**Hand-over after the visit: greeter robot for clinic reception halls**

The customer is a start-up that runs health-screening rooms. It wants a full-size humanoid robot to welcome visitors. The first three are promised to clinics within the year, then 30 a year. It is a premium product: looks and safety come before cost, but cost still counts.

What they need:
- 1,400 mm tall, with two five-fingered hands, a white body and a dark face.
- It waves, offers a fist, turns and nods its head, walks slowly on level floors, and sits on a bench with its thighs level.
- It holds 0.5 kg in each hand at arm's length, such as leaflets or a bottle.
- Visitors will push its fingers. An open finger must stand 25 N at the tip, from the palm side.
- 35 kg at most, so that two people can lift it.
- It passes a 700 mm doorway with its arms hanging.
- 24 V supply, 130 W on average, two hours between charges. Reception staff change the battery without tools.
- Staff can stop it at the robot and from across the room. It must not drop at once when stopped.
- It wears their staff vest: polyester, size L, front zip, 370 mm across the shoulders, armholes 170 by 180 mm.
- Dry, heated rooms only.
- Their technician must be able to exchange a failed drive on site with hand tools.

Our own shop and partners cover welding, sheet metal, casting, CNC machining, plastics moulding, additive manufacture, springs, gears, painting, plating, electronics and harness assembly.

## Design

## What a 30 kg body asks of its joints

I budget 30 kg, which leaves 5 kg under the limit. Hips lie 145 mm from the midline, thigh and shank measure 260 and 322 mm. Weight is 30 × 9.81 = 294 N.

| Joint | Load case | Drive, rated / peak |
|---|---|---|
| Hip roll | standing on one leg: 294 × 0.145 = 43 N m | 40 / 80 |
| Hip pitch, yaw | straight leg raised: 4.5 kg × 9.81 × 0.35 m = 15 N m | 40 / 60, limited |
| Knee | both legs, thigh level: 147 × 0.26 = 38 N m | 40 / 80 |
| Ankle pitch | one foot, on the toe's edge: 294 × 0.133 = 39 N m | 21 / 54 |
| Ankle roll | on the foot's side: 294 × 0.062 = 18 N m | 16 / 41 |
| Shoulder | 0.5 kg at 0.44 m, plus a 2.3 kg arm: about 8 N m | 10.5 / 20, limited |
| Elbow, arm twist | about 3.5 N m | 10.5 / 20, limited |
| Forearm twist | 0.5 kg, 0.1 m off the axis: 0.5 N m | 6, limited |
| Neck | about 0.5 N m | 1 / 3 |

Limb masses here are estimates. Six axes a leg, five an arm and two in the neck make 24. The waist stays rigid.

## Two joint modules for 22 axes

| Choice | Result | Verdict |
|---|---|---|
| Large module everywhere | bought parts weigh 612 g against 206 g; 14 more add 5.7 kg, so 35.7 kg | over the limit |
| Medium module everywhere | 27 N m peak against 43 at the hip | too weak |
| Large in hips and knees, medium in arms and ankles | 8 + 14 | chosen |

Both modules share one build: frameless motor, two-stage planetary reducer, crossed-roller output bearing and driver board. Each reducer stage is 1 + 108/18 = 7, so the ratio is 49. The large motor gives 0.95 × 49 × 0.86 = 40 N m, the medium one 0.25 × 49 × 0.86 = 10.5. A magnet on the output gives the joint's angle, so these joints need no homing. The neck needs so little that two bought servos do it.

## Hips that slant into the pelvis

A level pitch drive reaches 139 mm inward from the hip, so two would leave 12 mm between their caps at the midline. Frame and leads would have to come down between the legs. I slant the pitch axis by 45 degrees, which lifts the drives' rear ends about 98 mm into the pelvis. The price is that pitch, roll and yaw must move together to swing a leg straight. For a level thigh they stand at 90, -45 and -45 degrees, inside their ranges.

The hip fork has a solid 8 mm foot and a 5 mm radius at its wall. I estimate 180 MPa there at peak torque, against 240; this is to be tested. That is only 1.33 to yield where a break fells the robot, so the fork must be 7075-T6, like the shank plates.

## Ankles worked from the shank

One medium module on the ankle's axis peaks at 27 N m, short of 39. Two in the shank, each with a 42 mm crank and a rod, share both axes. Rods moving together pitch the foot with 54 N m; moving oppositely they roll it with 54 × 32.5/42 = 41.8 N m. The two torques can't be had at once. The drives also stay out of the foot, which can be low.

The ankle cross turns in four 10 × 22 × 6 bearings. I estimate up to 990 N on one, against a static rating of 1,270 N.

## Fingers that visitors push

A small linear actuator bends each knuckle, and a coupling link bends the second joint with it. With the finger open, its lever is 5.2 mm. A 25 N push on the longest finger would put 25 × 106/5.2 = 510 N on an actuator that stalls at 200 N. So the open finger stands on back stops in the knuckle and the fingertip. A bent finger gives way under force control. Pushed across at its tip, the thumb loads its swing servo with 25 × 0.098 = 2.5 N m against 0.6, so that swing needs a back stop too.

## Trunk, battery and stopping

Two 4 mm plates, 86 mm apart, hold the hip and shoulder mounts. Two trussed webs, a shelf and a deck close them to a box. A welded frame would need machining after welding to line up four drives; flat plates with dowel holes don't.

The bought pack holds 25 V × 12 Ah = 300 Wh. It slides in from the front and is held by two thumb screws. Limbs at their steady limits draw 2 × 15 + 2 × 8 = 46 A, or about 49 with the neck and the electronics; the pack gives 60.

A button on the back and a radio receiver open a safety relay. The controller halts the arms and crouches, and the motor supply drops 3 s later. Joint brakes would add weight to every module. Instead the drivers short their windings, so the robot sinks slowly. Nothing balances it while it sinks, so it could topple onto a visitor: the twelve leg drives must get spring-applied brakes after all. The 5 kg left allow 5/12 = 0.4 kg each, but at 35 kg hip roll takes 343 × 0.145 = 50 N m and the knee 172 × 0.26 = 45, above the rated 40 and within the peak; the brakes' length and current have to be worked out.

## Making thirty a year without forming tools

| Pieces | Material | Process, and what it asks |
|---|---|---|
| Module housings, caps | 6061-T6 | turned, then drilled; cap windows milled |
| Output flanges, rotor shafts | 7075-T6 | turned |
| Hip, knee, shoulder and elbow brackets, mounts | 6061-T6; hip forks 7075-T6 | milled; inside corners a cutter can follow |
| Shank plates, cranks, ankle ears | 7075-T6 | milled from plate in two set-ups |
| Trunk plates, webs, deck, shelf | 6061-T6 | laser-cut; threads and dowel holes in a jig |
| Foot plates | 7075-T6 | laser-cut |
| Handle, neck cheeks | 5052-H32 | laser-cut, one bend each |
| Ankle crosses, roll pins, rod shafts | 42CrMo4 | turned |
| Rods | 7075-T6 | sawn, tapped at both ends |
| Shells, palms, finger links | PA12 | sintered; 1.5 to 2 mm shell walls, screw posts built in |
| Coupling links | stainless 304 | laser-cut, eyes reamed |
| Soles | natural rubber | laser-cut |

Moulds for several dozen shell forms would never pay back at 30 a year, and would delay the first three robots. Motors, reducers, bearings, drivers and servos are bought.

## Leads through the joints

One four-core lead for power and CAN runs from module to module, plugged at both ends, with a loop at each joint. The tightest is at hip pitch: I estimate that it needs 211 mm and has 212. It must be tried first. One millimetre is no slack, and a torn lead would fell the robot: it must be lengthened, by as much as that trial shows.

## Assembly and exchange

Each module is built and tested alone. The trunk frame comes first, then the limbs from trunk outward, because many modules hide the screws of the bracket before them. The thigh and elbow shells go on before the next link; most other shells, the battery and the vest follow. Exchanging a drive therefore means taking off what it carries. For a hip pitch drive, the trunk frame's front plate comes off too. The trunk covers come off with limbs and head in place.

## Check against the brief

| Target | Verdict |
|---|---|
| 1,400 mm tall | met in its standing posture, knees slightly bent; straight legs add 17 mm |
| Two five-fingered hands, colours | met |
| 35 kg | open until the leg brakes are chosen; 30 kg on estimate without them, to be weighed |
| 700 mm doorway | met, 576 mm over the elbows |
| 0.5 kg in each hand | met for arm torque; grip to be tested |
| 25 N on an open finger | to be tested; missed by the thumb when pushed across, until its swing has a back stop |
| Gestures, sitting | met by joint ranges; but its feet reach the floor only from a bench about 367 - 60 = 307 mm high, so the customer must be asked for the bench's height |
| Slow walking | to be tested |
| 24 V, 130 W, two hours | 300/130 = 2.3 h with a new pack, down to two at 87 percent of its capacity, when it must be replaced; the draw, with the leg brakes held open, is to be tested |
| Battery without tools | met; two thumb screws, reached through the vest's zip |
| Stop near and far, no sudden drop | both stops met in layout, but the robot can topple until its leg drives have brakes; sinking speed to be tested |
| Staff vest | met in size: chest 356 mm wide for 370, elbows 109 mm for armholes of 170 by 180; but the vest needs a hemmed 50 mm opening for the stop button, to which the customer has yet to agree |
| Dry rooms | met; shells are open at the joints, so nowhere wetter |
| Drive exchange on site | met with hand tools; slow for inner joints, and the new drive's zero must be set again |
| 30 a year, first three within the year | no forming tools; delivery to be proven |
| Cost | not costed; bought parts and made pieces must be priced before release |

Trade-offs I accept:
- Standing on one leg takes 43 N m of hip roll, up to 50 with leg brakes, above the rated 40, so the robot may do it only for the length of a step.
- The controller must limit the nod when the head is turned, limit the elbow to 118 degrees at some arm twists, and keep the hands off the trunk.
- Play in the finger joints lets a fingertip move by an estimated 2.7 mm.
- Until its leg drives have brakes, the robot must sit or hang by its handle before it is switched off or its battery is pulled. Someone will do so while it stands, so the main switch and a low battery must first start the stop's crouch.

Not yet in the model that follows, and all needed before its release:
- braked leg drives
- the crouch ahead of switching off
- slack in the hip lead
- a back stop for the thumb's swing
- stronger hip forks

design.py (build123d, millimetres) builds the pieces and their assembly, and ends with product, the parts list, where each made piece names the folder of its shop programs. Part 1 of 5:

FILE: design.py
"""Greeter humanoid, 1400 high: 24 body axes and two five-fingered hands.

X is the robot's left, Y its back, Z up. Limb pieces are drawn for the left side, about the joint that carries them.
"""

import math
from bisect import bisect
from collections import defaultdict
from contextlib import contextmanager
from functools import cache
from itertools import accumulate
from types import SimpleNamespace as Sizes

from build123d import *


# ---------------------------------------------------------------- skeleton
HEIGHT = 1400
HIP_X, HIP_Z, HIP_SLANT = 145, 610, 45
THIGH, ANKLE_Z = 260, 45
SHANK = 322
SHOULDER_X, SHOULDER_Z = 230, 1130
UPPER_ARM, FOREARM = 180, 170
NOD_Z = 1245
LEFT, RIGHT = 1, -1

THIGH_LEAN = 15
SHANK_LEAN = math.degrees(math.acos((HIP_Z - ANKLE_Z - THIGH * math.cos(math.radians(THIGH_LEAN))) / SHANK))
ARM_POSE = {LEFT: Sizes(pitch=83, roll=16, twist=21, elbow=94, wrist=-70, fingers=0, swing=0, thumb=15),
            RIGHT: Sizes(pitch=-8, roll=19, twist=0, elbow=17, wrist=0, fingers=80, swing=36, thumb=20)}

# ---------------------------------------------------------------- fits and fastenings
# Metal is bonded with retaining compound, and every screw in metal gets medium threadlocker.
BOND, SLIP, K5 = 0.06, 0.1, 0.006  # on the diameter; K5 is a ball bearing's seat
CLOSE = 0.03  # a seat that centres, or a pin that slides in
CLAMP_GAP = 0.3  # stays open beside a clamped bearing ring, which may be 0.12 under its width
LEAD_IN, PIN_LEAD_IN, CUTTER_R = 0.5, 0.3, 5
PITCH = {2: 0.4, 2.5: 0.45, 3: 0.5, 4: 0.7, 5: 0.8, 6: 1}
CLEAR = {2: 2.4, 2.5: 2.9, 3: 3.4, 4: 4.5, 5: 5.5, 6: 6.6}
WALL = 2
POST_D, WELL_D, POST_FLOOR, PILOT_D, PILOT_DEPTH = 10, 6.6, 3, 2.3, 8  # screw posts in the shells
WELL_MOUTH = 5
POST_SPIGOT, PRINTED_PLAY = (7, 1.5), 0.3  # the spigots locate one half of a shell on the other


def circle(d, count, start=0):
    """Points evenly spaced on a pitch circle."""
    return [(d / 2 * math.cos(a), d / 2 * math.sin(a)) for a in (math.radians(start + 360 * k / count) for k in range(count))]


def both(*points):
    """Each point and its mirror image in the first coordinate."""
    return [(s * a, b) for a, b in points for s in (1, -1)]


# ---------------------------------------------------------------- joint modules
# z = 0 is the front face; the output looks along +z. Tie screws draw the bearing housing, the reducer's flange and the motor housing together,
# and a dowel through all three takes the ring gear's torque. The reducer's nose clamps the output bearing's outer ring, its carrier the inner one;
# neither bottoms on anything else. The rotor's front bearing locates it; the rear one slides in its seat, against a wave washer.
TEETH = Sizes(sun=18, planet=45, ring=108)  # in both stages, case-hardened; gears are drawn as their pitch cylinders
STAGE_RATIO = 1 + TEETH.ring // TEETH.sun
RATIO = STAGE_RATIO ** 2
LIP, SPIGOT_H, BOSS_H, DOWEL_PROUD, CAP_PROUD, BOARD_T = 2, 1.5, 4.5, 3, 3, 1.6
CARRIER_T, STAGE_T, GEAR_GAP, GEAR_BACK, CARRIER_PIN_H, CARRIER_WELL, REAR_COLLAR = 2, 1.2, 0.2, 1.5, 5, 7.5, 8
KEY_SLOT = 0.6  # the reducer is centred by its nose, so its dowel hole is a radial slot
HEADER_RELIEF = 1  # the stator's header clears the end of the magnet ring
CARRIER_LAND = 2  # doubles the carrier's plate inside the ring that it clamps
ROTOR_BEARING = Sizes(bore=10, od=15, width=4, split=12, collar=11.5, lip=13, boss=18, slide=0.01)  # 6700-2RS C3
WAVE_WASHER = Sizes(bore=12.4, od=14.8, t=0.2, waves=3, fitted=0.5, free=1, drawn=0.7)  # 12 N as fitted, 8 to 16 N over the tolerances of its room; pressed flat, it stops the rotor
SUN_STUB, STUB_DEPTH, STEM_D, STEM_BORE = 5, 4, 2, 4
SUN_PILOT = Sizes(d=5.3, length=4.5, play=0.01)  # centres the sun under the front bearing, so that the knurl bites beyond it, in the rotor's hub
STEM_MOUTH = Sizes(d=5, angle=60)  # keeps the rotor shaft off the output encoder when the wave washer is pressed flat
KNURL = Sizes(teeth=24, root=4.85, crest=5.08)  # DIN 82 RAA 0.6; its crests are 5.2 across, drawn nearly flush with their bore
TARGET = Sizes(d=18, t=0.6, hub=11, bore=8, high=2)  # the rotor's encoder is inductive, so the output's magnet can't disturb it; low-strength compound holds its target, which pulls off
# XT30 2+2: the large driver's two sockets lie flat on its board and take straight plugs, the medium one's stand upright and take angled plugs.
XT30 = Sizes(section=(5.2, 15.5), wall=0.6, nose=6, upright=9, flat=13, straight=10, angled=(8, 18, 8.5), angled_lead=5.5)
FLAT_SOCKET, UPRIGHT_SOCKETS = (-6, 8.3), {1: 9, -1: 0}  # their mouths


def module_sizes(**given):
    m = Sizes(**given)
    m.head = m.race_bore + 4
    m.seat, m.throat, m.waist = m.stator + 1, m.stator + 0.5, m.stator + 3
    m.sun, m.planet, m.ring = (m.module * teeth for teeth in (TEETH.sun, TEETH.planet, TEETH.ring))
    m.z_race = -LIP - m.race_w
    m.z_split = m.z_race - m.nose
    m.z_collar = m.z_split - m.ear_t
    m.z_slow = m.z_race - CARRIER_T - GEAR_GAP
    m.z_stage = m.z_slow - m.faces[0] - GEAR_GAP
    m.z_fast = m.z_stage - STAGE_T - GEAR_GAP
    m.z_gear = m.z_fast - m.faces[1] - GEAR_GAP - GEAR_BACK
    m.z_stack = m.z_gear - 2 - m.winding
    m.z_rotor = m.z_stack + 1.1 + ROTOR_BEARING.width
    m.z_floor = m.z_stack - m.stack
    m.z_plate = m.z_floor - m.winding - 1
    m.z_target = m.z_plate - 2.9
    m.z_board = m.z_plate - 4
    m.z_cap = -m.length - CAP_PROUD
    m.z_tie = m.z_collar - m.collar + 0.5 + m.tie[1]
    m.land, m.z_land = m.race_bore - 4, m.z_race + CARRIER_LAND
    m.z_thread = m.z_race + m.hub[1] if len(m.carrier_screws) == 1 else m.z_land
    m.z_carrier_screw = m.z_thread + m.carrier_screw - 6
    m.rim = m.seat - 14
    m.cap_holes = circle(m.seat - 7, 3, 60)
    m.pins = circle(m.flange_pcd, 3)
    m.dowels, m.pin_hole = m.pins[1:], round(m.pin + CLOSE, 2)
    m.key = (math.hypot(*m.ties[0]) + 0.5, 0)
    return m


# rated, peak: the motor's torque through both stages, at 86 to 87 percent
LARGE = module_sizes(name="Large", d=82, rear_d=80, length=56, out=10, plate=6, spigot=64, race_bore=50, race_od=66, race_w=8, nose=3, ear_t=2.5, collar=7,
                     module=0.5, faces=(8, 3.5), case=61, hub=(28, 7), stator=67, stator_bore=42, stack=12, winding=3, magnet_bore=35, header=9, header_at=(27, 0), phase_pin=2,
                     front_screw=4, front_holes=circle(74, 6, 30), rear_holes=circle(74, 6), tie=(3, 16), ties=circle(74, 4, 45), carrier_screw=16, carrier_screws=circle(40, 3, 60),
                     flange_pcd=40, flange_screw=5, flange_holes=circle(40, 6, 30), pin=4, pin_play=0.05, boss=20,
                     flat_sockets=True, window=[(-20, 17.5), (12, 17.5), (23, 12)], chips=(-23, 21),
                     motor="frameless brushless motor 67 x 12 with three-pole header, 24 V, 0.95 N m at 12 A, peak 1.9 N m at 24 A",
                     driver="FOC servo driver, 67 round, 24 V 30 A, CAN in and out, inductive rotor encoder, magnetic output encoder, shorts the windings when off",
                     rated=40, peak=80, grams=Sizes(race=42, case=115, carrier=121, stage=36, sun=3.2, stator=195, ring=34, driver=24))
MEDIUM = module_sizes(name="Medium", d=58, rear_d=58, length=44, out=8, plate=5, spigot=42, race_bore=30, race_od=41, race_w=5, nose=2, ear_t=2, collar=6,
                      module=0.35, faces=(6, 2.5), case=43, hub=(8, 6), stator=45, stator_bore=32, stack=7, winding=2.5, magnet_bore=26, header=6.5, header_at=(17, 0), phase_pin=1.2,
                      front_screw=3, front_holes=circle(50, 4, 45), rear_holes=circle(52, 4, 45), tie=(2.5, 12), ties=circle(51, 3, 60), carrier_screw=10, carrier_screws=[(0, 0)],
                      flange_pcd=21, flange_screw=4, flange_holes=circle(21, 3, 60), pin=3, pin_play=CLOSE, boss=12,
                      flat_sockets=False, window=[(-4, 9), (13, 9)], chips=(-9, 10.5),
                      motor="frameless brushless motor 45 x 7 with three-pole header, 24 V, 0.25 N m at 2.5 A, peak 0.63 N m at 6.3 A",
                      driver="FOC servo driver, 45 round, 24 V 8 A, CAN in and out, inductive rotor encoder, magnetic output encoder, shorts the windings when off",
                      rated=10.5, peak=27, grams=Sizes(race=10, case=48, carrier=46, stage=14, sun=1.7, stator=53, ring=12, driver=11))
HIP_PEAK, ARM_PEAK = 60, 20  # the drivers of hip pitch, hip yaw and the arms are set to these
THREAD_DEPTH = 8

# ---------------------------------------------------------------- angle brackets
# The foot lies on z = 0 about its joint's axis; the wall stands at x = reach, with its own axis at z = rise.
# A "flange" face is screwed to a module's output, a "front" or "rear" face carries its housing.
HIP_BRACKET = Sizes(m=LARGE, foot="front", foot_t=6, foot_r=42, wall="flange", wall_t=7, wall_r=32, reach=63, rise=33)
HIP_RIBS = Sizes(inner=28, r=6.5, steps=((20, 18), (42, 28)))  # they tie the wall to the foot, round the roll module; each step: from, height
HIP_FORK = Sizes(m=LARGE, foot="flange", foot_t=8, foot_r=27, wall="flange", wall_t=8, wall_r=27, reach=64, rise=45)
SHOULDER_BRACKET = Sizes(m=MEDIUM, foot="front", foot_t=5, foot_r=30, wall="flange", wall_t=6, wall_r=17, reach=50, rise=29)
SHOULDER_FORK = Sizes(m=MEDIUM, foot="flange", foot_t=6, foot_r=22, wall="front", wall_t=5, wall_r=30, reach=112, rise=38)
ELBOW_BRACKET = Sizes(m=MEDIUM, foot="front", foot_t=5, foot_r=30, wall="flange", wall_t=6, wall_r=17, reach=54, rise=31)
FOREARM_LINK = Sizes(m=MEDIUM, foot="flange", foot_t=6, foot_r=18, wall="rear", wall_t=6, wall_r=29.5, reach=62, rise=40)
FORK_EARS = (20, 47, 35)  # the hip fork's broad part: from, to, half width
FORK_ROOT = 5  # the radius between its foot and its wall
HIP_COVER_SCREWS = [(x, s * 29) for x in (25, 41) for s in (1, -1)]
COWL_SCREWS = [(s * 20, -23) for s in (1, -1)]  # on the hip bracket's wall, from its axis
COWL_TAB = (215, 350)  # degrees about that axis; over the whole hip pitch, the leg's lead passes between 68 and 199
CAP_LUGS = circle(74, 3, 60)[::2] + [(-37, 0)]
ARM_COVER_SCREWS = [(x, s * 17) for x in (24, 84) for s in (1, -1)]
ELBOW_COVER_AT = (10, 21)  # along the elbow bracket's wall
FOREARM_FLAT, FOREARM_COVER_AT = 13, 8  # half of the flat on top of the forearm link's wall, and the screws in it
SADDLE = Sizes(half=11, t=5, play=0.4)  # pads in the elbow and forearm shells, which bear on the module inside
PADDLE_SCREWS = [(26, 0), (50, 0)]

# ---------------------------------------------------------------- leg
PITCH_FLANGE = HIP_BRACKET.reach + HIP_BRACKET.wall_t  # from the hip centre, along the slanted axis
YAW_FLANGE = HIP_FORK.reach + HIP_FORK.wall_t
YAW_REAR = YAW_FLANGE + LARGE.out + LARGE.length
DISC_D, DISC_T, DISC_WINDOW = 84, 9, Sizes(x=15, size=(20, 26), r=6.5)
KNEE_FLANGE_X = -15
KNEE_FRONT_X = KNEE_FLANGE_X + LARGE.out
KNEE_PLATE = Sizes(top=THIGH - YAW_REAR - DISC_T, half=30, ring=42, thick=16, step=46, root=4, screws=(-22, 0, 22), cover=(62, 88))
SHANK_T = 6
SHANK_BLADE = Sizes(half=33, taper=(207, 257), rib=3, high=15, outer=70, inner=(-5, 80))  # a channel: outer ribs from 70 to the ankle, inner ones at the knee
ANKLE_DRIVES = (118, 182)  # below the knee
SHANK_COVER_SCREWS = {"inner": [(0, -52), (-21, -150), (0, -245)], "outer": [(-18, -86), (18, -86), (-11, -226), (11, -226)]}
CRANK, CRANK_T, CRANK_BOSS, SHIM_T, ROD_X = 42, 5, 1.2, 1, 32.5
ROD_D, ROD_END = 9, Sizes(ball=12.7, ball_w=9, bore=6, eye=20, eye_w=6.75, shank=36, thread=21, rod_from=20)  # ISO 12240-4, series K
BALL_NECK = Sizes(d=7.4, length=2.5, bore=4.1)  # the eye tilts 13 degrees beside a shoulder as wide as the ball's face, and 22 between the lower balls' necks
ANKLE_BEARING = Sizes(bore=10, od=22, width=6, split=13.8, proud=1)  # 6900; it stands proud of its seat, toward the cross
EAR_X, EAR_T, EAR_R = 21, 6, 14
EAR_SCREWS = both((8, 31), (8, 45))
ANKLE_BLOCK = (30, 25, 51)  # depth, from and to above the ankle
CROSS_D, CROSS_L, CROSS_COLLAR = 22, 26, 12.5
FOOT_BLOCK = Sizes(y=13, t=7, r=13, toe=34, base=8, screws=both((7, 28)), cap=both((8.5, -13), (8.5, -19)))
ROD_POST = Sizes(half=12, t=14, screws=both((6.5, 0)), shaft=8)
SHAFT_THREAD = (4, 12)
FOOT_T, TRAY_T, SOLE_T = 4, 6.5, 1.5
FOOT_TOP = FOOT_T + TRAY_T + SOLE_T - ANKLE_Z
FOOT_CORNERS, FOOT_FLANK, FOOT_RADIUS = [(0, -133), (45, -126), (44, 93), (0, 99)], (62, -18), 42  # toe, two corners, heel
SOLE_SCREWS = both((32, -104), (46, -48), (45, 22), (30, 74))
SOLE_POCKETS = Sizes(size=(23, 17), rib=2, count=(3, 9), floor=1.2, r=2)  # one takes the heads of the rod post's screws
FOOT_COVER = Sizes(dome=(38, 13.5), wall=1.5, gap=0.5, opening=(-35, 50), half=14)  # dome: the quarter ellipse of its edge
SOLE_LIP = Sizes(outer=4, inner=6, high=3.5)  # inside the sole's outline

# Shell rows: height, x from and to, y from and to, fullness; a second fullness is the rear half's.
COWL_ROWS = [(16, -50, 50, -46, 46, 3), (45, -50, 50, -46, 46, 3), (60, -51, 51, -49, 49, 2.5), (72, -52, 52, -52, 52, 2.2)]
COWL_TONGUE = Sizes(half=20, root=26)  # the cowl's lower end
HIP_COVER_ROWS = [(-92.5, -60, 60, -60, 60, 2), (-76, -57, 58, -59, 59, 2.2), (-56, -51, 55, -58, 58, 2.8), (-30, -46, 51, -56, 56, 3.9), (-6, -45, 49, -56, 56, 4.5),
                  (48, -45, 48, -56, 56, 4.5)]
HIP_COVER_POSTS = [(-41, -66), (41, -66)]
HIP_PORT = Sizes(at=(-24, -82), size=(9, 4))  # above the yaw seam, on the same side of both legs
HIP_FACET = Sizes(crease=((0, -60), (38, 45)), slope=14, deep=3.5, fade=(-84, -60))  # the front falls away outward of a slanted crease
CUP_OUTLINE = [(60, -93.5), (60, -118), (58, -133), (52, -147), (42, -156), (28, -160)]
CUP_BLEND = 6  # where the cup runs into the thigh's flank
THIGH_ROWS = [(-326, -12, 36, -62, 56, 5), (-313, -14, 51, -62, 56, 5), (-297, -14.5, 59, -62, 56, 5), (-270, -14.5, 63, -62, 56, 5.5), (-210, -14.5, 64, -63, 53, 5),
              (-160, -14.5, 64, -64, 53, 4.4), (-128, -13, 63, -63, 54, 3.5), (-97, -13, 62, -62, 54, 3.5)]
THIGH_SIDE = [(-70, -90), (-70, -215), (-59, -270), (-30, -315), (18, -321), (60, -285), (60, -90)]
THIGH_POSTS = [(-49, -106), (40, -168), (46, -206), (24, -308)]
KNEE_CAP_ROWS = [(-135, -40, 8, -36, 44, 3), (-95, -48, 10, -45, 50, 3.5), (-50, -58, 10, -53, 53, 3.5), (-5, -65, 10, -60, 59, 3.5), (20, -65, 10, -60, 59, 4),
                 (66, -63, 10, -60, 59, 4)]
SHANK_ROWS = [(-286, -27, 27, -25, 25, 4, 4), (-258, -31.5, 33.5, -31, 33, 3.4, 3.6), (-228, -36.5, 41.5, -40, 47, 3, 4), (-204, -40.5, 47, -52, 61, 3, 5.6), (-182, -42, 47.5, -59, 66, 3, 6.2),
              (-150, -44.5, 47.5, -63, 66, 3, 6), (-112, -46, 47.5, -62, 64, 3, 5.8), (-88, -45.5, 45, -51, 61, 3, 5), (-72, -43, 40, -41, 56, 3, 4), (-58, -38, 28, -28, 50, 3, 3.4)]
SHANK_SIDE = [(-38, -300), (-53, -60), (-26, -60), (-8, -68), (12, -68), (70, -90), (70, -300)]  # the shin is a flat shield; the top clears the folded thigh
SHIN_EDGE, EAR_NOTCH = 12, Sizes(play=1.5, r=2)
ROD_WAY = Sizes(outline=[(19, -266), (20, -202), (50, -192), (50, -216), (80, -230), (80, -320)], r=10)  # the arch where the rods leave the calf
SHANK_SEAM, KNEE_GAP_X = 2.5, -17
KNEE_PAD = Sizes(at=(-35, 8), half=(12, 28), high=3)  # the oval swelling on the knee cap's front

# ---------------------------------------------------------------- arm
DRUM_R, DRUM_HALF, CAP_Y = 45, 44, (-31.5, 22)
CAP_VENT = Sizes(d=3, angle=110)  # in the drum's rim, from its open side
# The collar turns with the shoulder, in the chest cover's hole. Its opening, under the arm, passes the stem and the lead.
SHOULDER_COLLAR = Sizes(r=41, start=-27, end=-57, gap=1.5, opening=(-27, 28), screws=(-9, 9))
TWIST_FLANGE = SHOULDER_FORK.reach + MEDIUM.out
STEM_ROWS = [(-119, -33, 33, -44, 39, 3.4), (-100, -33.5, 33.5, -47, 40, 3.6), (-60, -33.5, 33.5, -48, 42, 4), (-20, -33.5, 33.5, -48, 43, 4)]
STEM_POSTS, STEM_FOOT = both((27.5, -55)), 40  # the flat front leans in to clear the bent forearm
ELBOW_R, ELBOW_X, ELBOW_SLOT, NECK_ROW = 42, (-51, 33.5), (-34, -27), (-32, 36, -32, 37, 4)
ELBOW_SEAM = Sizes(w=4, deep=0.8)  # it carries the slot on round the drum
ELBOW_NECK = UPPER_ARM - TWIST_FLANGE
ELBOW_POSTS = [(-17, 40), (17, 40), (-44, -24), (8, -35)]
STEM_MOUTH_Y, ELBOW_MOUTH_Y = 28, -16  # where the stem's wells and the elbow's lowest one come out
PADDLE_X, PADDLE_END, PADDLE_HALF = (37, 58), 90, 29
WRIST_REAR = FOREARM_LINK.reach + FOREARM_LINK.wall_t
WRIST_FLANGE = WRIST_REAR + MEDIUM.length + MEDIUM.out
FOREARM_ROWS = [(z, -r, r, -r, r, 2) for z, r in ((-159.5, 27), (-130, 32.5), (-102, 37.5), (-92, 38), (-60, 38), (-40, 37.5))]
FOREARM_SCOOP = [(9, -33), (-32, -57), (-32, -72), (-50, -108), (-50, -33)]  # the shelf that the upper arm folds onto
FOREARM_POSTS = [(-25, -128), (25, -128), (29, -54)]
WRIST = Sizes(collar=53, collar_t=10, tube=36, bore=32, floor=5, window=13, spigot=9, play=0.5, peak=6)  # its driver limits the torque to what the nylon spigot bears

# ---------------------------------------------------------------- hand
# Z runs along the fingers from the wrist, Y out of the palm, X to the left hand's thumb.
PALM_ROWS = [(0, -26, 26, -21, 21, 2.2), (14, -30, 29, -19, 20, 2.6), (32, -38, 34, -18, 20, 3.4), (54, -44, 43, -18, 19, 4.6), (88, -45.5, 45, -17, 16, 5),
             (104, -45, 45, -14, 12, 5.5)]
PALM_SPLIT, PALM_FROM, PALM_TO, KNUCKLE_Z = 2, 5, 92, 114
KNUCKLE = Sizes(half=10.6, side=[(-13, -10), (2, -10), (2, -22), (15, -22), (11, -10), (11, 0), (4, 7), (-8, 7), (-13, 0)], screws=both((7, -14)), seat=-11)  # one to each finger
FINGER_PITCH, FINGER_W, FINGER_T, FINGER_TRAVEL, THUMB_TRAVEL = 21.5, 14, 15, 85, 50
FINGERS = [("index", 1.5, "Short", "Long"), ("middle", 0.5, "Long", "Long"), ("ring", -0.5, "Long", "Long"), ("little", -1.5, "Short", "Short")]
PHALANX, FINGERTIP = {"Short": 40, "Long": 48}, {"Short": 50, "Long": 58, "Thumb": 37}
LEVER, COUPLER, LINK_T = 7, 5.5, 1.2
JOINT_PIN, LINK_PIN, PIN_PLAY = 3, 2, 0.02
JOINT_SEAT, JOINT_BORE, LINK_SEAT = 2.94, 3.03, 1.95  # reamed, reamed and drilled; a pin is pressed into one link's seat and turns in the other's bore
# An open finger stands on two back stops, which keep a push off its actuator and its coupling link. A bent one gives way to them under its actuator's force control.
BACK_STOP = Sizes(y=(0, 5.5), top=-6.5, tail=9.7)  # a bar in the fork, and the first link's tail
TIP_HEEL = Sizes(y=-3.5, deep=8.5)  # on the fingertip; it meets the floor of the first link's fork
PUSHER = Sizes(side=11, rod=4, y=-6, nose=16, finger=40, thumb=24, eye=3, tang=3)
STROKE = {"Finger": (-4.9, 4.9), "Thumb": (-4.9, 1.5)}  # the push rod's eye, from the knuckle
SWING_AT, THUMB_AT, THUMB_SPLAY = (24, 12), (44, 54), 45
THUMB_ROWS = [(-45, -13, 9, -11, 11, 2.6), (-30, -15.5, 12, -12.5, 12.5, 2.8), (-15, -15.5, 17, -12.5, 12.5, 2.8), (0, -13, 12, -11.5, 11.5, 3.2), (9, -12, 11, -11, 11, 3.2)]
MICRO_SERVO = Sizes(x=(-17, 6), half=6, z=(9, 36), horn=12, horn_top=39, hexagon=8, hexagon_h=3, lug=(6, 2), lugs=[(-20, 15), (-20, 30)])
THUMB_HEEL = Sizes(r=4.5, x=(9, 20), half=8.5, gap=0.3, pin=8, lead=(15.5, 17))  # the thumb's second bearing, at the wrist
HAND_BOARD = Sizes(x=-13, z=31, size=(22, 34), y=-6, holes=both((7.5, 0)))
THUMB_NOTCH = [(5, -4), (60, -4), (60, 63), (37, 56), (15, 48), (5, 38)]
PALM_SCREWS = [(21.5, 80), (-21.5, 80), (-31, 42)]

# ---------------------------------------------------------------- trunk
FRAME_Y, FRAME_T, WAIST_X = 43, 4, 65
DECK_Z, SHELF_Z, DECK_T = 1170, 784, 6
DECK_SCREWS, SHELF_SCREWS = 85, 47
TENON = Sizes(high=3.5, web=12, cross=24, play=0.2, below=0.5)  # they locate webs, deck and shelf in the trunk plates; below is room for a thick sheet
WEB = Sizes(x=56, t=6, posts=[738 + 90 * k for k in range(5)], bar=7, brace=5, tenons=(783, 1053))  # two trusses close the frame to a box
BATTERY = Sizes(size=(77, 120, 139), rear=46.5, r=8.5, play=0.5, ear=(48, 78), ear_t=8, plug=(24, 10, 12), grip=(50, 12, 16))
BATTERY_Z = SHELF_Z + DECK_T
FRAME_WINDOW_W, FRAME_WINDOWS = BATTERY.size[0] + 2 * BATTERY.play, [(728, 776), (BATTERY_Z, BATTERY_Z + BATTERY.size[2] + 2 * BATTERY.play), (944, 1066), (1090, 1122)]
WING_WINDOW = [(68, 1042), (140, 1110), (140, 1134), (100, 1156), (68, 1156)]
MOUNT_DOWEL = Sizes(d=4, length=10, deep=6.5, hole=4.1)  # two in each edge of a mount locate it and back its screws; the plates' holes take up the scatter of their distance
HIP_MOUNT = Sizes(t=10, half=44, flat=33, screws=both((28, 2)), dowels=both((19, 2.5)), notch=(28, 5))  # the leg's lead is tied in the rear corner of the inner edge's notch
SHOULDER_FRONT_X = SHOULDER_X - SHOULDER_BRACKET.reach - SHOULDER_BRACKET.wall_t - MEDIUM.out
SHOULDER_MOUNT = Sizes(t=8, half=35, screws=both((22, 1)), dowels=both((11, 1)), cable=(-27, 23), grommet=9, slit=5)  # the lead lies outside the bracket's sweep
CONTROLLER = Sizes(z=873, size=(104, 70, 18), screws=both((45, 28), (45, -28)))  # it and the safety relay stand upright on the webs
COMPUTER = Sizes(z=1010, size=(104, 80, 28), screws=both((45, 33), (45, -33)))
POWER_BOARD = Sizes(z=1010, size=(130, 84), spacer=6, screws=COMPUTER.screws, limb_x=27, power_y=27, inlet=(5.45, 20), plugged={"XT30": 27, "XT90": 43},  # from the pins to the mated plug's back
                    fuses={"LEG1": (34, 19.5), "LEG2": (-29, 19.5), "ARM3": (29, -19.5), "ARM4": (-34, -19.5), "SHUNT": (2, -19.5)}, peg=2.4,
                    sockets={"logic": (59, 17), "controller": (59, -10), "relay": (-59, 17), "computer": (-59, 5), "neck": (-59, -8), "fan": (-59, -20)})
BATTERY_SOCKET = Sizes(z=808, size=(60, 24, 16), screws=both((45, 0)))
FUSE = Sizes(z=852, size=(60, 20, 18), screws=both((45, 0)))
CONTACTOR = Sizes(z=902, size=(44, 36, 30), screws=both((45, 0)))
TRUNK_SEAM = 950
BELLY_ROWS = [(712, -104, 104, -76, 76, 3.5), (760, -112, 112, -82, 84, 3.5), (850, -118, 118, -85, 87, 3.5), (TRUNK_SEAM - 0.25, -138, 138, -86, 88, 3.8)]
CHEST_ROWS = [(TRUNK_SEAM + 0.25, -138, 138, -86, 88, 3.8), (1020, -162, 162, -88, 88, 4.5), (1085, -178, 178, -88, 87, 6), (1140, -178, 178, -86, 85, 6), (1184, -178, 178, -84, 84, 6)]
CHEST_EDGE, SHOULDER_HOLE = 18, 84
BARREL_ROWS = [(73, -54, 54, -56, 56, 3), (130, -54, 54, -56, 56, 3), (200, -54, 54, -56, 56, 3)]
BELLY_SCREWS, CHEST_SCREWS = both((52, 755), (52, 928)), both((78, 1024), (148, 1148))
CHEST_SCREW_HOLE = 3.8  # takes up the shrinkage of the wide covers
SPEAKER = Sizes(z=1124, d=44, depth=20, y=-80, screws=both((28, 0)))
MICROPHONE = Sizes(z=1170, y=-80, d=10, length=7, port=3)
CHEST_SEAM = Sizes(z=1138, w=1, deep=0.6)
GRILLE = [(4 * i, 4 * k) for i in range(-3, 4) for k in range(-2, 3)]
FAN = Sizes(at=(-50, 1092), side=40, t=10, y=79, screws=[(16, 16), (-16, -16)])
STOP_AT, PANEL_HOLE = (50, 1095), 16
SWITCH_AT, CHARGE_AT = both((18, 765))  # out of visitors' sight; the vest's hem is lifted to reach them
STOP_PANEL, LOIN_PANEL = (116, 119), (79, 82)  # inner and outer face
TURRET_D, STOP_COLLAR = 40, (16.3, 46, 1)  # the stop button stands on a turret, through an opening of the vest
RADIO = Sizes(z=1078, size=(56, 26, 14), screws=both((34, 0)))
SHUNT = Sizes(z=1112, size=RADIO.size, screws=both((45, 0)))  # 45 above the power board, for the plugs at that edge and their leads' bends
HANDLE = Sizes(t=6, half=62, neck=40, foot=1128, bend_z=1202, r=9, angle=60, loop=(8, 58), slot=(100, 28), bar=11, screws=both((26, 1138), (26, 1158)))  # it leans back, clear of the skull

# ---------------------------------------------------------------- neck and head
SERVO = Sizes(half=16, y=(-15, 35), h=36, horn=22, horn_t=4, horn_holes=circle(16, 4, 45), face_holes=both((12.5, -11.5), (12.5, 31)), end_holes=both((11, 9), (11, -9)))
COLLAR_ROWS = [(1187, -46, 46, -29, 38, 2.2), (1196, -42, 42, -26, 35, 2.7), (1205, -37, 37, -22, 32, 3.4)]
COLLAR_FLOOR, NECK_HOLE, NECK_CABLE = 1191, 56, (0, 20)
THROAT_ROWS = [(z, -30.5, 30.5, -18, 28, 5) for z in (COLLAR_FLOOR, 1205, 1220)]
NECK_OPENING = [(-44, 1200), (-40, 1240), (0, 1262), (44, 1262), (48, 1200)]
NECK_FORK = Sizes(t=2, r=2, half=13, gap=0.5)
# The rim's bow lies so far forward that the nodding chin dips inside it. side: y, and the height above the chest.
NECK_RIM = Sizes(y=-13, r=(49, 57), edge=2, side=[(-72, 7), (-36, 7), (-4, 19), (14, 19), (30, 12)], blend=8, screws=both((53, -13)), pegs=both((28, -58)), peg=(4, 1.5))
HEAD_ROWS = [(1213, -15, 15, -70, -48, 2.2), (1222, -29, 29, -78, -22, 2.2), (1237, -41, 41, -84, 22, 2.3), (1260, -53, 53, -89, 52, 2.4), (1287, -58, 58, -92, 68, 2.4),
             (HEIGHT, -60, 60, -92, 74, 2.3)]
CROWN = 84  # the height of the skull's dome
BROW_Z, HEAD_SEAM = 1337, 0.5
# The crest is a wedge that narrows from the brow to the crown, between two bevels. Rows about the middle of the dome:
# angle above the front, radius of its ridge, half width and radius of its face's edge, and of its foot in the skull's wall.
CREST_ROWS = [(11, 81.5, 33, 71.5, 42, 57.5), (20, 84.5, 31, 77, 40, 63.5), (32, 85, 26, 80.5, 35, 68.5), (46, 85.5, 18, 83.5, 27, 75.5),
              (62, 86, 11, 85, 20, 78.5), (78, 85, 7, 84.5, 16, 78.5), (94, 82.5, 5, 82, 14, 76.5)]
EAR_PAD = Sizes(at=(8, 1309), size=(62, 20), x=(59, 62.5), edge=1.5)  # it leans out from its lower end to the brow
EYE = Sizes(x=26, z=1320, size=(33, 15), slant=15, seat=-70, camera=7, look=2.5)  # the inner corners are the higher
EYE_BOARD = Sizes(y=-62, size=(80, 30), holes=[(0, 10), (0, -10)], camera_socket=(26, -9))
CARRIER_HALF, FACE_SCREWS, SKULL_SCREWS = 5, both((51, 1324), (49, 1290)), both((36, 1307))
FACE_MOUTHS_Y = (-51, -56)  # where the upper and the lower wells come out

# ---------------------------------------------------------------- vest
VEST_T = 1.2
VEST_ROWS = [(668, -219, 219, -114, 118, 2.9), (690, -220, 220, -115, 119, 2.9), (790, -217, 217, -113, 118, 3), (900, -205, 205, -108, 116, 3.3), (1000, -189, 189, -103, 115, 3.9),
             (1100, -185, 185, -99, 114, 4.4), (1150, -186, 186, -95, 104, 4.6), (1178, -186, 186, -86, 93, 4.6), (1188, -178, 178, -76, 88, 4.4), (1197, -146, 146, -68, 86, 3.8),
             (1206, -108, 108, -61, 85, 3.2), (1218, -82, 82, -54, 84, 3)]
VEST_FOLDS = [((-22, 940), (-175, 690), 10, 17), ((38, 950), (185, 700), 9, 17), ((-150, 1010), (-70, 900), 5, 13), ((150, 1000), (190, 800), 6, 13),
              ((-165, 960), (-195, 760), 5, 13), ((30, 860), (70, 680), 5, 15), ((-150, 1130), (-40, 1085), 3, 12)]  # from, to, height, width
V_NECK = [(0, 1076), (11, 1143), (20, 1170), (40, 1196), (66, 1225)]
LAPEL = [(6, 1140), (24, 1156), (70, 1166), (134, 1174), (134, 1230), (6, 1230)]
ARMHOLE = Sizes(x=140, z=1086, half=(85, 90))
SHOULDER_PAD = ((115, 158), (-45, 45))
POCKET = Sizes(x=164, z=842, size=(18, 116))
HEM_BAND, ZIP_W, ZIP_SLIDER = 16, 9, (-106, 1066)
FOB = Sizes(size=(26, 12, 58), corner=3, edge=1.2, button=(13, 7, 0.6), button_pitch=11, y=-116, slant=6, rings=5, ring=(5.3, 0.7), pitch=9)


# ================================================================ modelling helpers
DOWN, UP = (Align.CENTER, Align.CENTER, Align.MAX), (Align.CENTER, Align.CENTER, Align.MIN)
FAR = 400


def facing(origin, normal, x_dir):
    return Plane(origin, x_dir=x_dir, z_dir=normal)


def top(z):
    return Plane.XY.offset(z)


def under(z):
    """Looks down; its points are those of the top view, mirrored in y."""
    return facing((0, 0, z), (0, 0, -1), (1, 0, 0))


def spots(plane, points):
    return [plane.location * Pos(*p) for p in points]


def along_y(y, way, points):
    """Places at the points (x, z) of the plane y, looking along way."""
    return [facing((x, y, z), (0, way, 0), (1, 0, 0)).location for x, z in points]


def along_x(x, way, points):
    """Places at the points (y, z) of the plane x, looking along way."""
    return [facing((x, y, z), (way, 0, 0), (0, 1, 0)).location for y, z in points]


def polygon(points, plane=Plane.XY, radius=0):
    turn = sum(a[0] * b[1] - a[1] * b[0] for a, b in zip(points, points[1:] + points[:1]))
    with BuildSketch(plane) as sketch:
        Polygon(*(points if turn > 0 else points[::-1]), align=None)
        if radius:
            fillet(sketch.vertices(), radius)
    return sketch.sketch


def mirrored(half):
    """An outline that is symmetric in its first coordinate, from one half."""
    return half + [(-a, b) for a, b in reversed(half) if a]


def keyhole(r, length, half, plane=Plane.XY):
    """A circle about the origin and the tangents from it to a square end at x = length."""
    a = math.atan2(half, length) + math.acos(r / math.hypot(length, half))
    touch = (r * math.cos(a), r * math.sin(a))
    with BuildSketch(plane) as sketch:
        with BuildLine():
            ThreePointArc(touch, (-r, 0), (touch[0], -touch[1]))
            Polyline((touch[0], -touch[1]), (length, -half), (length, half), touch)
        make_face()
    return sketch.sketch


def turn(outline, mode=Mode.ADD):
    """Revolves an outline of (diameter, z) about Z."""
    revolve(polygon([(d / 2, z) for d, z in outline], Plane.XZ), Axis.Z, mode=mode)


def block(xs, ys, zs, mode=Mode.ADD):
    with Locations((sum(xs) / 2, sum(ys) / 2, sum(zs) / 2)):
        Box(*(abs(b - a) for a, b in (xs, ys, zs)), mode=mode)


def drill(places, d, depth):
    with Locations(*places):
        Cylinder(d / 2, depth, align=DOWN, mode=Mode.SUBTRACT)


def tap(places, size, depth):
    """Blind tapped holes: the core hole goes three pitches deeper."""
    drill(places, size, depth)
    drill(places, round(size - PITCH[size], 2), depth + 3 * PITCH[size])


def seat(place, d, depth):
    """A bore with a lead-in."""
    drill([place], d, depth)
    with Locations(place):
        Cone(d / 2, d / 2 + LEAD_IN, LEAD_IN, align=DOWN, mode=Mode.SUBTRACT)


def countersink(places, size, depth):
    """For ISO 10642 heads."""
    drill(places, CLEAR[size], depth)
    with Locations(*places):
        Cone(size / 2, 1.12 * size, 0.62 * size, align=DOWN, mode=Mode.SUBTRACT)


def posts(places, through=False, d=POST_D):
    """Screw posts: taken out of a shell's room, they stand on its wall."""
    return [Solid.make_cylinder(d / 2, FAR * (1 + through), Plane(p * Pos(0, 0, -FAR * through))) for p in places]


def wells(places, d=WELL_D, hole=CLEAR[3]):
    """Sunk screw holes in posts."""
    drill([p * Pos(0, 0, POST_FLOOR + FAR) for p in places], d, FAR)
    drill([p * Pos(0, 0, POST_FLOOR) for p in places], hole, POST_FLOOR)


def well_mouths(places):
    """Where a well leaves the skin at a flat angle, its thin lip is cut back. places lie on the well's axis and look outward."""
    drill([p * Pos(0, 0, POST_D) for p in places], WELL_MOUTH, POST_D)


def section(z, x0, x1, y0, y1, *fullness, relief=None, count=32):
    """A closed outline at height z. fullness: 2 is an ellipse, 6 nearly square; a second one is the rear half's. relief(x, y, z) lifts it outward."""
    turns = [math.pi * k / 400 for k in range(801)]
    power = lambda v, t: math.copysign(round(abs(v), 12) ** (2 / fullness[-1 if t < math.pi else 0]), v)
    fine = [Vector((x0 + x1) / 2 + (x1 - x0) / 2 * power(math.cos(t), t), (y0 + y1) / 2 + (y1 - y0) / 2 * power(math.sin(t), t), z) for t in turns]
    run = [0, *accumulate((b - a).length for a, b in zip(fine, fine[1:]))]
    points = []
    for k in range(count):
        s = run[-1] * ((k + count * 5 // 32) % count) / count
        i = bisect(run, s) - 1
        way = (fine[i + 1] - fine[i]).normalized()
        p = fine[i] + way * (s - run[i])
        points.append(p + Vector(way.Y, -way.X, 0) * (relief(p.X, p.Y, z) if relief else 0))
    return Wire([Edge.make_spline(points, periodic=True, parameters=list(range(count + 1)))])


def rounded(row, depth, how):
    """Rows that close an end over depth: a "dome", a barrel about "x" or "y", or "flat" with an edge of that radius."""
    z, x0, x1, y0, y1, n = row
    x, y, out = (x0 + x1) / 2, (y0 + y1) / 2, []
    for f in (0.12, 0.2, 0.3, 0.4, 0.5, 0.6, 0.7, 0.8, 0.87, 0.93, 0.97, 0.99, 1):
        slim = 1 - (1 - f) ** 4 * 0.3
        fx, fy = {"dome": (f, f), "x": (slim, f), "y": (f, slim), "flat": (1, 1)}[how]
        edge = abs(depth) * (1 - f) * (how == "flat")
        out.append((z + depth * (1 - math.sqrt(1 - f * f)), x + (x0 - x) * fx + edge, x + (x1 - x) * fx - edge, y + (y0 - y) * fy + edge, y + (y1 - y) * fy - edge, n))
    return out


def even(rows):
    """Rows at even steps, on curves that pass through the given ones and never overshoot them."""
    steps = [math.hypot(b[0] - a[0], max(abs(v - u) for u, v in zip(a[1:5], b[1:5]))) for a, b in zip(rows, rows[1:])]
    rates = [[(v - u) / h for u, v in zip(a, b)] for a, b, h in zip(rows, rows[1:], steps)]
    slopes = [rates[0], *([2 * p * q / (p + q) if p * q > 0 else 0 for p, q in zip(a, b)] for a, b in zip(rates, rates[1:])), rates[-1]]
    out, count = [], min(max(round(sum(steps) / 10), 16), 48)
    for i in range(count):
        s, k = i * sum(steps) / (count - 1), 0
        while k < len(steps) - 1 and s > steps[k]:
            s, k = s - steps[k], k + 1
        t, h = s / steps[k], steps[k]
        out.append([(1 + 2 * t) * (1 - t) ** 2 * a + t * (1 - t) ** 2 * h * p + t * t * (3 - 2 * t) * b + t * t * (t - 1) * h * q
                    for a, b, p, q in zip(rows[k], rows[k + 1], slopes[k], slopes[k + 1])])
    return out


def body(rows, wall=0, start=None, end=None, relief=None, count=32):
    """A smooth solid along Z through the rows; with wall, the room inside it. start, end: (depth, how) closes that end, None leaves it open."""
    rows = [tuple(r) for r in rows]
    for way, how in ((1, start), (-1, end)):
        first, *rest = rows[::way]
        if how:
            rows = (rounded(first, way * how[0], how[1]) + rest)[::way]
    rows = even(rows)
    if wall:
        inner = []
        for k, r in enumerate(rows):
            a, b = rows[max(k - 1, 0)], rows[min(k + 1, len(rows) - 1)]
            slopes = [(b[i] - a[i]) / (b[0] - a[0]) * (-1 if i % 2 else 1) for i in range(1, 5)]
            mean = sum(slopes) / 4
            lift = wall * mean / math.hypot(1, mean)
            inner.append([r[0] + lift, *(r[i] + (wall * math.hypot(1, m) - lift * m) * (1 if i % 2 else -1) for i, m in enumerate(slopes, 1)), *r[5:]])
        for k, way, how in ((0, 1, start), (-1, -1, end)):
            if not how:
                inner[k][0] = rows[k][0] - way * math.copysign(1, wall)
        rows = inner
    return Solid.make_loft([section(*r, relief=relief, count=count) for r in rows])


def inset(points, wall):
    """A convex outline, moved inward."""
    turning = math.copysign(1, sum(a[0] * b[1] - a[1] * b[0] for a, b in zip(points, points[1:] + points[:1])))
    out = []
    for a, b, c in zip(points[-1:] + points, points, points[1:] + points[:1]):
        u, v = ((Vector(q) - Vector(p)).normalized() for p, q in ((a, b), (b, c)))
        move = Vector(-u.Y - v.Y, u.X + v.X) * (turning * wall / (1 + u.dot(v)))
        out.append((b[0] + move.X, b[1] + move.Y))
    return out


def other_hand(piece):
    with BuildPart() as part:
        mirror(piece, about=Plane.YZ)
    return part.part


# ================================================================ standard parts
@cache
def make_screw(kind, size, length):
    tip = [(0, -length), (0.76 * size, -length), (size, 0.12 * size - length)]
    button, high = {3: (5.7, 1.65), 4: (7.6, 2.2), 6: (10.5, 3.3)}.get(size, (0, 0))
    cap = {2: 3.8, 2.5: 4.5, 3: 5.5, 4: 7, 5: 8.5}.get(size, 0)
    outline, key = {
        "ISO4762": (tip + [(size, 0), (cap, 0), (cap, 0.9 * size), (cap - 0.2 * size, size), (0, size)], 0.8 * size),
        "ISO7380": (tip + [(size, 0), (button, 0), (button, 0.15 * high), (0.88 * button, 0.45 * high), (0.5 * button, high), (0, high)], 0.63 * size),
        "ISO10642": (tip + [(size, -0.62 * size), (2.24 * size, 0), (0, 0)], 0.6 * size),
        "ISO4026": (tip + [(size, 0), (0, 0)], 0.5 * size),
        "TAPPING": ([(0, -length), (0.2 * size, -length), (size, 0.8 * size - length), (size, 0), (1.9 * size, 0), (1.9 * size, 0.48 * size), (1.25 * size, 0.83 * size), (0, 0.83 * size)], 0.65 * size),
    }[kind]
    with BuildPart() as part:
        turn(outline)
        with BuildSketch(top(outline[-1][1])):
            RegularPolygon(key / 2, 6, major_radius=False)
        extrude(amount=-0.4 * size, mode=Mode.SUBTRACT)
    return part.part


def make_dowel(d, length):
    with BuildPart() as part:
        turn([(0, 0), (0.8 * d, 0), (d, 0.1 * d), (d, length - 0.1 * d), (0.8 * d, length), (0, length)])
    return part.part


def make_ring(bore, od, height):
    with BuildPart() as part:
        Cylinder(od / 2, height, align=UP)
        if bore:
            Hole(bore / 2)
    return part.part


def make_lock_nut():
    with BuildPart() as part:
        with BuildSketch():
            RegularPolygon(5, 6, major_radius=False)
            Circle(3, mode=Mode.SUBTRACT)
        extrude(amount=3)
    return part.part


def make_inner_ring(b):
    return make_ring(b.bore, b.split, b.width)


def make_outer_ring(b):
    return make_ring(b.split + SLIP, b.od, b.width)


# ================================================================ joint modules
def dowel_holes(places, d, depth):
    drill(places, d, depth)
    with Locations(*places):
        Cone(d / 2, d / 2 + PIN_LEAD_IN, PIN_LEAD_IN, align=DOWN, mode=Mode.SUBTRACT)


def bearing_housing_outside(m):
    c, end = LEAD_IN, m.z_split + CLAMP_GAP
    return [(m.spigot - SLIP - 2 * c, SPIGOT_H), (m.spigot - SLIP, SPIGOT_H - c), (m.spigot - SLIP, 0), (m.d - 2 * c, 0), (m.d, -c), (m.d, end + c), (m.d - 2 * c, end)]


def bearing_housing_inside(m):
    """From the rear: the seat of the reducer's nose and of the output bearing, then the lip."""
    c, lip, end = PIN_LEAD_IN, m.spigot - 5, m.z_split + CLAMP_GAP
    return [(m.race_od + 2 * c, end), (m.race_od, end + c), (m.race_od, -LIP), (lip, -LIP), (lip, SPIGOT_H)]


def make_bearing_housing(m):
    with BuildPart() as part:
        turn(bearing_housing_outside(m) + bearing_housing_inside(m))
        drill(spots(top(0), m.front_holes), m.front_screw, -m.z_split)
        drill(spots(top(0), m.ties), CLEAR[m.tie[0]], -m.z_split)
        drill(spots(top(0), m.ties), 2 * m.tie[0], -m.z_tie)
        drill([Pos(m.key)], m.pin_hole, -m.z_split)
    return part.part


def motor_housing_outside(m):
    """From the front: the collar for the tie screws, the waist, the rear collar."""
    c, waist_from, waist_to = LEAD_IN, m.z_collar - m.collar, REAR_COLLAR - m.length
    return [(m.d - 2 * c, m.z_collar), (m.d, m.z_collar - c), (m.d, waist_from), (m.waist, waist_from), (m.waist, waist_to), (m.rear_d, waist_to), (m.rear_d, c - m.length), (m.rear_d - 2 * c, -m.length)]


def motor_housing_front(m):
    """Seats of the reducer, the stator and the rear rotor bearing with its wave washer."""
    c, b = 0.3, ROTOR_BEARING
    bore, lip = b.od + b.slide, m.z_floor - b.width - WAVE_WASHER.fitted
    return [(m.throat + 2 * c, m.z_collar), (m.throat, m.z_collar - c), (m.throat, m.z_stack + 1), (m.stator, m.z_stack), (m.stator, m.z_floor), (bore + 2 * c, m.z_floor), (bore, m.z_floor - c),
            (bore, lip), (b.lip, lip)]


def motor_housing_rear(m):
    """Seats of the cap and the driver."""
    return [(m.seat + 2 * LEAD_IN, -m.length), (m.seat, LEAD_IN - m.length), (m.seat, m.z_board), (m.rim, m.z_board), (m.rim, m.z_plate - 2), (ROTOR_BEARING.lip, m.z_plate - 2)]


def winding_room(m):
    return ROTOR_BEARING.boss, m.stator - 2


def make_motor_housing(m):
    inner, outer = winding_room(m)
    with BuildPart() as part:
        turn(motor_housing_outside(m) + motor_housing_rear(m) + motor_housing_front(m)[::-1])
        turn([(inner, m.z_floor), (outer, m.z_floor), (outer, m.z_plate), (inner, m.z_plate)], Mode.SUBTRACT)
        drill(spots(top(m.z_collar), m.ties), m.tie[0], m.collar)
        dowel_holes(spots(top(m.z_collar), [m.key]), m.pin, m.collar)
        drill(spots(under(-m.length), m.rear_holes), 3, REAR_COLLAR)
        drill(spots(top(m.z_plate), m.cap_holes), 2.5, 4)
        drill(spots(top(m.z_plate), [m.header_at]), m.header + 0.5, 4)
    return part.part


def flange_outside(m):
    c, journal, end = LEAD_IN, m.race_bore - 0.01, m.z_race + CLAMP_GAP
    return [(m.boss - SLIP - 2 * c, m.out + BOSS_H), (m.boss - SLIP, m.out + BOSS_H - c), (m.boss - SLIP, m.out), (m.head - 2 * c, m.out), (m.head, m.out - c), (m.head, -LIP),
            (journal, -LIP), (journal, end + c), (journal - 2 * c, end)]

def flange_inside(m):
    """From the rear: the room of the carrier's land, and the seat of its hub; where no screw enters the hub, this runs on to save weight."""
    room, step = m.land + 1, m.z_land + CLAMP_GAP
    floor = m.z_thread + CLAMP_GAP if m.z_thread > m.z_land else m.out - 3
    return [(room, m.z_race + CLAMP_GAP), (room, step), (m.hub[0] + 2 * LEAD_IN, step), (m.hub[0], step + LEAD_IN), (m.hub[0], floor), (0, floor), (0, m.out + BOSS_H)]


def make_flange(m):
    with BuildPart() as part:
        turn(flange_outside(m) + flange_inside(m))
        tap(spots(top(m.out), m.flange_holes), m.flange_screw, m.out + 1)
        dowel_holes(spots(top(m.out), m.pins), m.pin, m.out - m.z_race)
        drill(spots(top(m.out + BOSS_H), m.carrier_screws), CLEAR[4], m.out + BOSS_H - m.z_race)
        drill(spots(top(m.out + BOSS_H), m.carrier_screws), CARRIER_WELL, m.out + BOSS_H - m.z_carrier_screw)
    return part.part


def rotor_shaft_outside(m):
    """From the front: a journal, the rim and seat of the magnet ring, a journal, the seat of the encoder's target."""
    c, b, hub, rim = 0.3, ROTOR_BEARING, m.magnet_bore - BOND, m.magnet_bore + 2
    journal, stub, front, rear = b.bore + K5, TARGET.bore - BOND, m.z_rotor - b.width, m.z_target + TARGET.high
    return [(journal - 2 * c, m.z_rotor), (journal, m.z_rotor - c), (journal, front), (b.collar, front), (b.collar, front - 0.3), (rim, front - 0.3), (rim, m.z_stack), (hub, m.z_stack),
            (hub, m.z_floor + 0.5 + c), (hub - 2 * c, m.z_floor + 0.5), (b.collar, m.z_floor + 0.5), (b.collar, m.z_floor), (journal, m.z_floor), (journal, rear + c), (journal - 2 * c, rear),
            (stub, rear), (stub, m.z_target + c), (stub - 2 * c, m.z_target)]


def rotor_shaft_inside(m):
    """From the rear: the way of the carrier's stem, the seat of the sun's knurl, the seat of its pilot."""
    c, pilot, step = 0.2, SUN_PILOT.d, m.z_rotor - SUN_PILOT.length
    floor, cone = step - STUB_DEPTH - 1, (STEM_MOUTH.d - STEM_BORE) / 2 / math.tan(math.radians(STEM_MOUTH.angle / 2))
    return [(STEM_MOUTH.d, m.z_target), (STEM_BORE, m.z_target + cone), (STEM_BORE, floor), (SUN_STUB, floor), (SUN_STUB, step - PIN_LEAD_IN), (pilot, step),
            (pilot, m.z_rotor - c), (pilot + 2 * c, m.z_rotor)]


def make_rotor_shaft(m):
    with BuildPart() as part:
        turn(rotor_shaft_outside(m) + rotor_shaft_inside(m))
    return part.part


def make_target():
    t = TARGET
    with BuildPart() as part:
        turn([(t.bore, 0), (t.d, 0), (t.d, t.t), (t.hub, t.t), (t.hub, t.high), (t.bore, t.high)])
    return part.part


def make_wave_washer():
    w, count = WAVE_WASHER, 8 * WAVE_WASHER.waves
    heights = [(w.drawn - w.t) * math.sin(math.pi * w.waves * k / count) ** 2 for k in range(count)]
    rims = [Edge.make_spline([Vector(x, y, -h) for (x, y), h in zip(circle(d, count), heights)], periodic=True, parameters=list(range(count + 1))) for d in (w.bore, w.od)]
    with BuildPart() as part:
        add(Solid.extrude(Face.make_surface_from_curves(*rims), (0, 0, -w.t)))
    return part.part


def cap_outside(m):
    c, d, front = LEAD_IN, m.seat - SLIP, m.z_board - BOARD_T
    return [(d - 2 * c, front), (d, front - c), (d, m.z_cap + c), (d - 2 * c, m.z_cap)]


def cap_inside(m):
    return [(0, m.z_cap), (0, m.z_cap + 1.5), (m.rim, m.z_cap + 1.5), (m.rim, m.z_board - BOARD_T)]


def cap_screw_seat(m):
    return m.z_board - BOARD_T - 2.6


def make_cap(m):
    with BuildPart() as part:
        turn(cap_outside(m) + cap_inside(m))
        drill(spots(under(m.z_cap), m.cap_holes), CLEAR[2.5], 12)
        drill(spots(under(m.z_cap), m.cap_holes), 5, cap_screw_seat(m) - m.z_cap)
        extrude(polygon(m.window + [(x, -y) for x, y in reversed(m.window)], top(m.z_cap), 2.5), 1.5, mode=Mode.SUBTRACT)
    return part.part


def make_race(m, outer):
    d, mid, roller = (m.race_bore + m.race_od) / 2 - SLIP * (not outer), -LIP - m.race_w / 2, 0.28 * m.race_w
    side = m.race_od if outer else m.race_bore
    with BuildPart() as part:
        turn([(side, -LIP), (d, -LIP), (d, mid + roller), (d + 2 * roller, mid), (d, mid - roller), (d, m.z_race), (side, m.z_race)])
    return part.part


def make_reducer_case(m):
    """The ring gear of both stages, with its nose, its eared flange and the seat of the front rotor bearing."""
    c, b, nose, pilot = 0.3, ROTOR_BEARING, m.race_od - CLOSE, m.throat - CLOSE
    back, mouth = m.z_gear + GEAR_BACK, m.z_rotor - b.width
    with BuildPart() as part:
        turn([(m.race_od - 3, m.z_race), (nose - 2 * c, m.z_race), (nose, m.z_race - c), (nose, m.z_split), (m.waist, m.z_split), (m.waist, m.z_collar), (pilot, m.z_collar), (pilot, m.z_collar - 1.2),
              (pilot - 2 * c, m.z_collar - 1.5), (m.case, m.z_collar - 1.5), (m.case, m.z_gear), (b.boss, m.z_gear), (b.boss, mouth), (b.od + 2 * c, mouth), (b.od, mouth + c), (b.od, m.z_rotor),
              (b.lip, m.z_rotor), (b.lip, back), (m.ring, back), (m.ring, m.z_slow), (m.race_od - 3, m.z_slow)])
        with BuildSketch(top(m.z_split)), Locations(*m.ties, m.key):
            Circle(m.pin / 2 + 1.5)
        extrude(amount=-m.ear_t)
        drill(spots(top(m.z_split), m.ties), CLEAR[m.tie[0]], m.ear_t)
        with BuildSketch(top(m.z_split)), Locations(m.key):
            SlotCenterToCenter(KEY_SLOT, m.pin)
        extrude(amount=-m.ear_t, mode=Mode.SUBTRACT)
    return part.part


def planets(m, z, face):
    """Three planets that hang from a carrier plate, with their front faces at z."""
    with Locations(*spots(top(z), circle(m.sun + m.planet, 3))):
        Cylinder((m.planet - GEAR_GAP) / 2, face, align=DOWN)
        Cylinder(m.pin / 2, GEAR_GAP, align=UP)


def carrier_threads(m):
    return spots(top(m.z_thread), m.carrier_screws)


def make_reducer_carrier(m):
    """The second stage's carrier and planets. Its hub leads the three drive pins into the flange; its stem carries the output encoder's magnet."""
    c, hub, plate, end = LEAD_IN, m.hub[0] - CLOSE, m.z_race - CARRIER_T, m.z_plate - 1.4
    with BuildPart() as part:
        turn([(0, m.z_race + m.hub[1]), (hub - 2 * c, m.z_race + m.hub[1]), (hub, m.z_race + m.hub[1] - c), (hub, m.z_land), (m.land, m.z_land), (m.land, m.z_race),
              (m.head, m.z_race), (m.head, plate), (STEM_D, plate), (STEM_D, end), (0, end)])
        planets(m, m.z_slow, m.faces[0])
        with Locations(*spots(top(m.z_land - 1), m.pins)):
            add(make_dowel(m.pin - m.pin_play, CARRIER_PIN_H + 1))
        if len(m.carrier_screws) > 1:
            drill([top(m.z_race + m.hub[1]).location], m.hub[0] - 3, m.hub[1])
            with Locations(*spots(top(plate), m.carrier_screws)):
                Cylinder(4, m.faces[0], align=DOWN)
        drill(carrier_threads(m), 4, 7)
    return part.part


def make_reducer_stage(m):
    """The first stage's carrier and planets, with the second stage's sun."""
    sun, bore, plate = m.sun - GEAR_GAP, STEM_D + 0.6, m.sun + m.planet + m.pin + 2
    with BuildPart() as part:
        turn([(bore, m.z_slow), (sun, m.z_slow), (sun, m.z_stage), (plate, m.z_stage), (plate, m.z_stage - STAGE_T), (bore, m.z_stage - STAGE_T)])
        planets(m, m.z_fast, m.faces[1])
    return part.part


def make_reducer_sun(m):
    """Its stub has a plain pilot, then a straight knurl, which cuts into the rotor shaft."""
    sun, k, pilot, step = m.sun - GEAR_GAP, KNURL, SUN_PILOT.d - SUN_PILOT.play, m.z_rotor - SUN_PILOT.length
    teeth = [p for pair in zip(circle(k.crest, k.teeth), circle(k.root, k.teeth, 180 / k.teeth)) for p in pair]
    with BuildPart() as part:
        turn([(0, m.z_fast), (sun, m.z_fast), (sun, m.z_rotor), (pilot, m.z_rotor), (pilot, step), (0, step)])
        extrude(polygon(teeth, top(step)), -STUB_DEPTH)
        drill([Location()], STEM_D + 0.6, m.length)
    return part.part


def phase_pins(m, z):
    return spots(Plane(Pos(*m.header_at, z)), circle(m.header / 2, 3))


def make_stator(m):
    """The three pins of its header reach through the housing's wall into the driver."""
    d, coil = m.stator - BOND, (m.stator - m.stator_bore) / 2 - 4
    with BuildPart() as part:
        turn([(m.stator_bore, m.z_stack), (d, m.z_stack), (d, m.z_floor), (m.stator_bore, m.z_floor)])
        with Locations((0, 0, m.z_floor + m.stack / 2)), PolarLocations(m.stator_bore / 2 + 1 + coil / 2, 12):
            Box(coil, m.stator_bore / 4.5, m.stack + 2 * m.winding)
        with Locations((*m.header_at, m.z_floor)):
            Cylinder(m.header / 2, m.winding + 1.5, align=DOWN)
        with Locations((0, 0, m.z_floor)):
            Cylinder(m.stator_bore / 2, HEADER_RELIEF, align=DOWN, mode=Mode.SUBTRACT)
        with Locations(*phase_pins(m, m.z_board + 0.2)):
            add(make_dowel(m.phase_pin, 4))
    return part.part


def make_rotor_ring(m):
    with BuildPart() as part:
        turn([(m.magnet_bore, m.z_stack), (m.stator_bore - 0.8, m.z_stack), (m.stator_bore - 0.8, m.z_floor), (m.magnet_bore, m.z_floor)])
    return part.part


def socket_mouths(m):
    """The driver's two bus sockets; z points into them."""
    rear, (x, y) = m.z_board - BOARD_T, FLAT_SOCKET
    if m.flat_sockets:
        return {end: facing((x, end * y, rear - XT30.section[0] / 2), (-1, 0, 0), (0, 0, 1)).location for end in (1, -1)}
    return {end: Pos(x, 0, rear - XT30.upright) for end, x in UPRIGHT_SOCKETS.items()}


def make_driver(m):
    """The rotor encoder's coils are etched in the board, round the output encoder."""
    rear = m.z_board - BOARD_T
    with BuildPart() as part:
        with Locations((0, 0, m.z_board)):
            Cylinder(m.seat / 2 - 0.5, BOARD_T, align=DOWN)
            Box(3, 3, 0.75, align=UP)  # output encoder
            with Locations(m.header_at):
                Cylinder(m.header / 2, 3.4, align=UP)  # motor socket
        drill(phase_pins(m, m.z_board + 3.4), m.phase_pin, 3.4)
        drill(spots(top(m.z_board), m.cap_holes), 2.7, BOARD_T)
        with Locations((m.chips[0], 0, rear)):
            Box(6, 6, 1.2, align=DOWN)  # controller
        with Locations(*[(x, s * m.chips[1], rear) for x in (-5.5, 0, 5.5) for s in (1, -1)]):
            Box(5, 5, 1.2, align=DOWN)  # half bridges
        for mouth in socket_mouths(m).values():
            with Locations(mouth):
                Box(*XT30.section, XT30.flat if m.flat_sockets else XT30.upright, align=UP)
            extrude(plug_nose(Plane(mouth)), XT30.nose + 0.5, mode=Mode.SUBTRACT)
    return part.part


def plug_nose(plane):
    """Keyed by one cut corner pair."""
    x, y = (side / 2 - XT30.wall for side in XT30.section)
    return polygon(mirrored([(x, -y), (x, y - 1), (x - 1, y)]), plane)


def make_bus_plug(thick, wide, high):
    with BuildPart() as part:
        with BuildSketch():
            RectangleRounded(thick, wide, 1)
        extrude(amount=-high)
        extrude(plug_nose(Plane.XY), XT30.nose)
        chamfer(part.edges().group_by(Axis.Z)[-1], PIN_LEAD_IN)
    return part.part


# ================================================================ angle brackets
def mount(m, kind, plane, depth):
    """The holes of a face that meets a module. The plane lies on the module's side, its x toward the bracket's corner or away from it."""
    if kind == "flange":
        seat(plane.location, m.boss, depth)
        drill(spots(plane, m.flange_holes), CLEAR[m.flange_screw], depth)
        dowel_holes(spots(plane, m.dowels), m.pin_hole, depth)
    elif kind == "front":
        seat(plane.location, m.spigot, depth)
        drill(spots(plane, m.front_holes), CLEAR[m.front_screw], depth)
    else:
        seat(plane.location, m.seat, depth)
        drill(spots(plane, m.rear_holes), CLEAR[3], depth)


def foot_face(b):
    return top(b.foot_t)
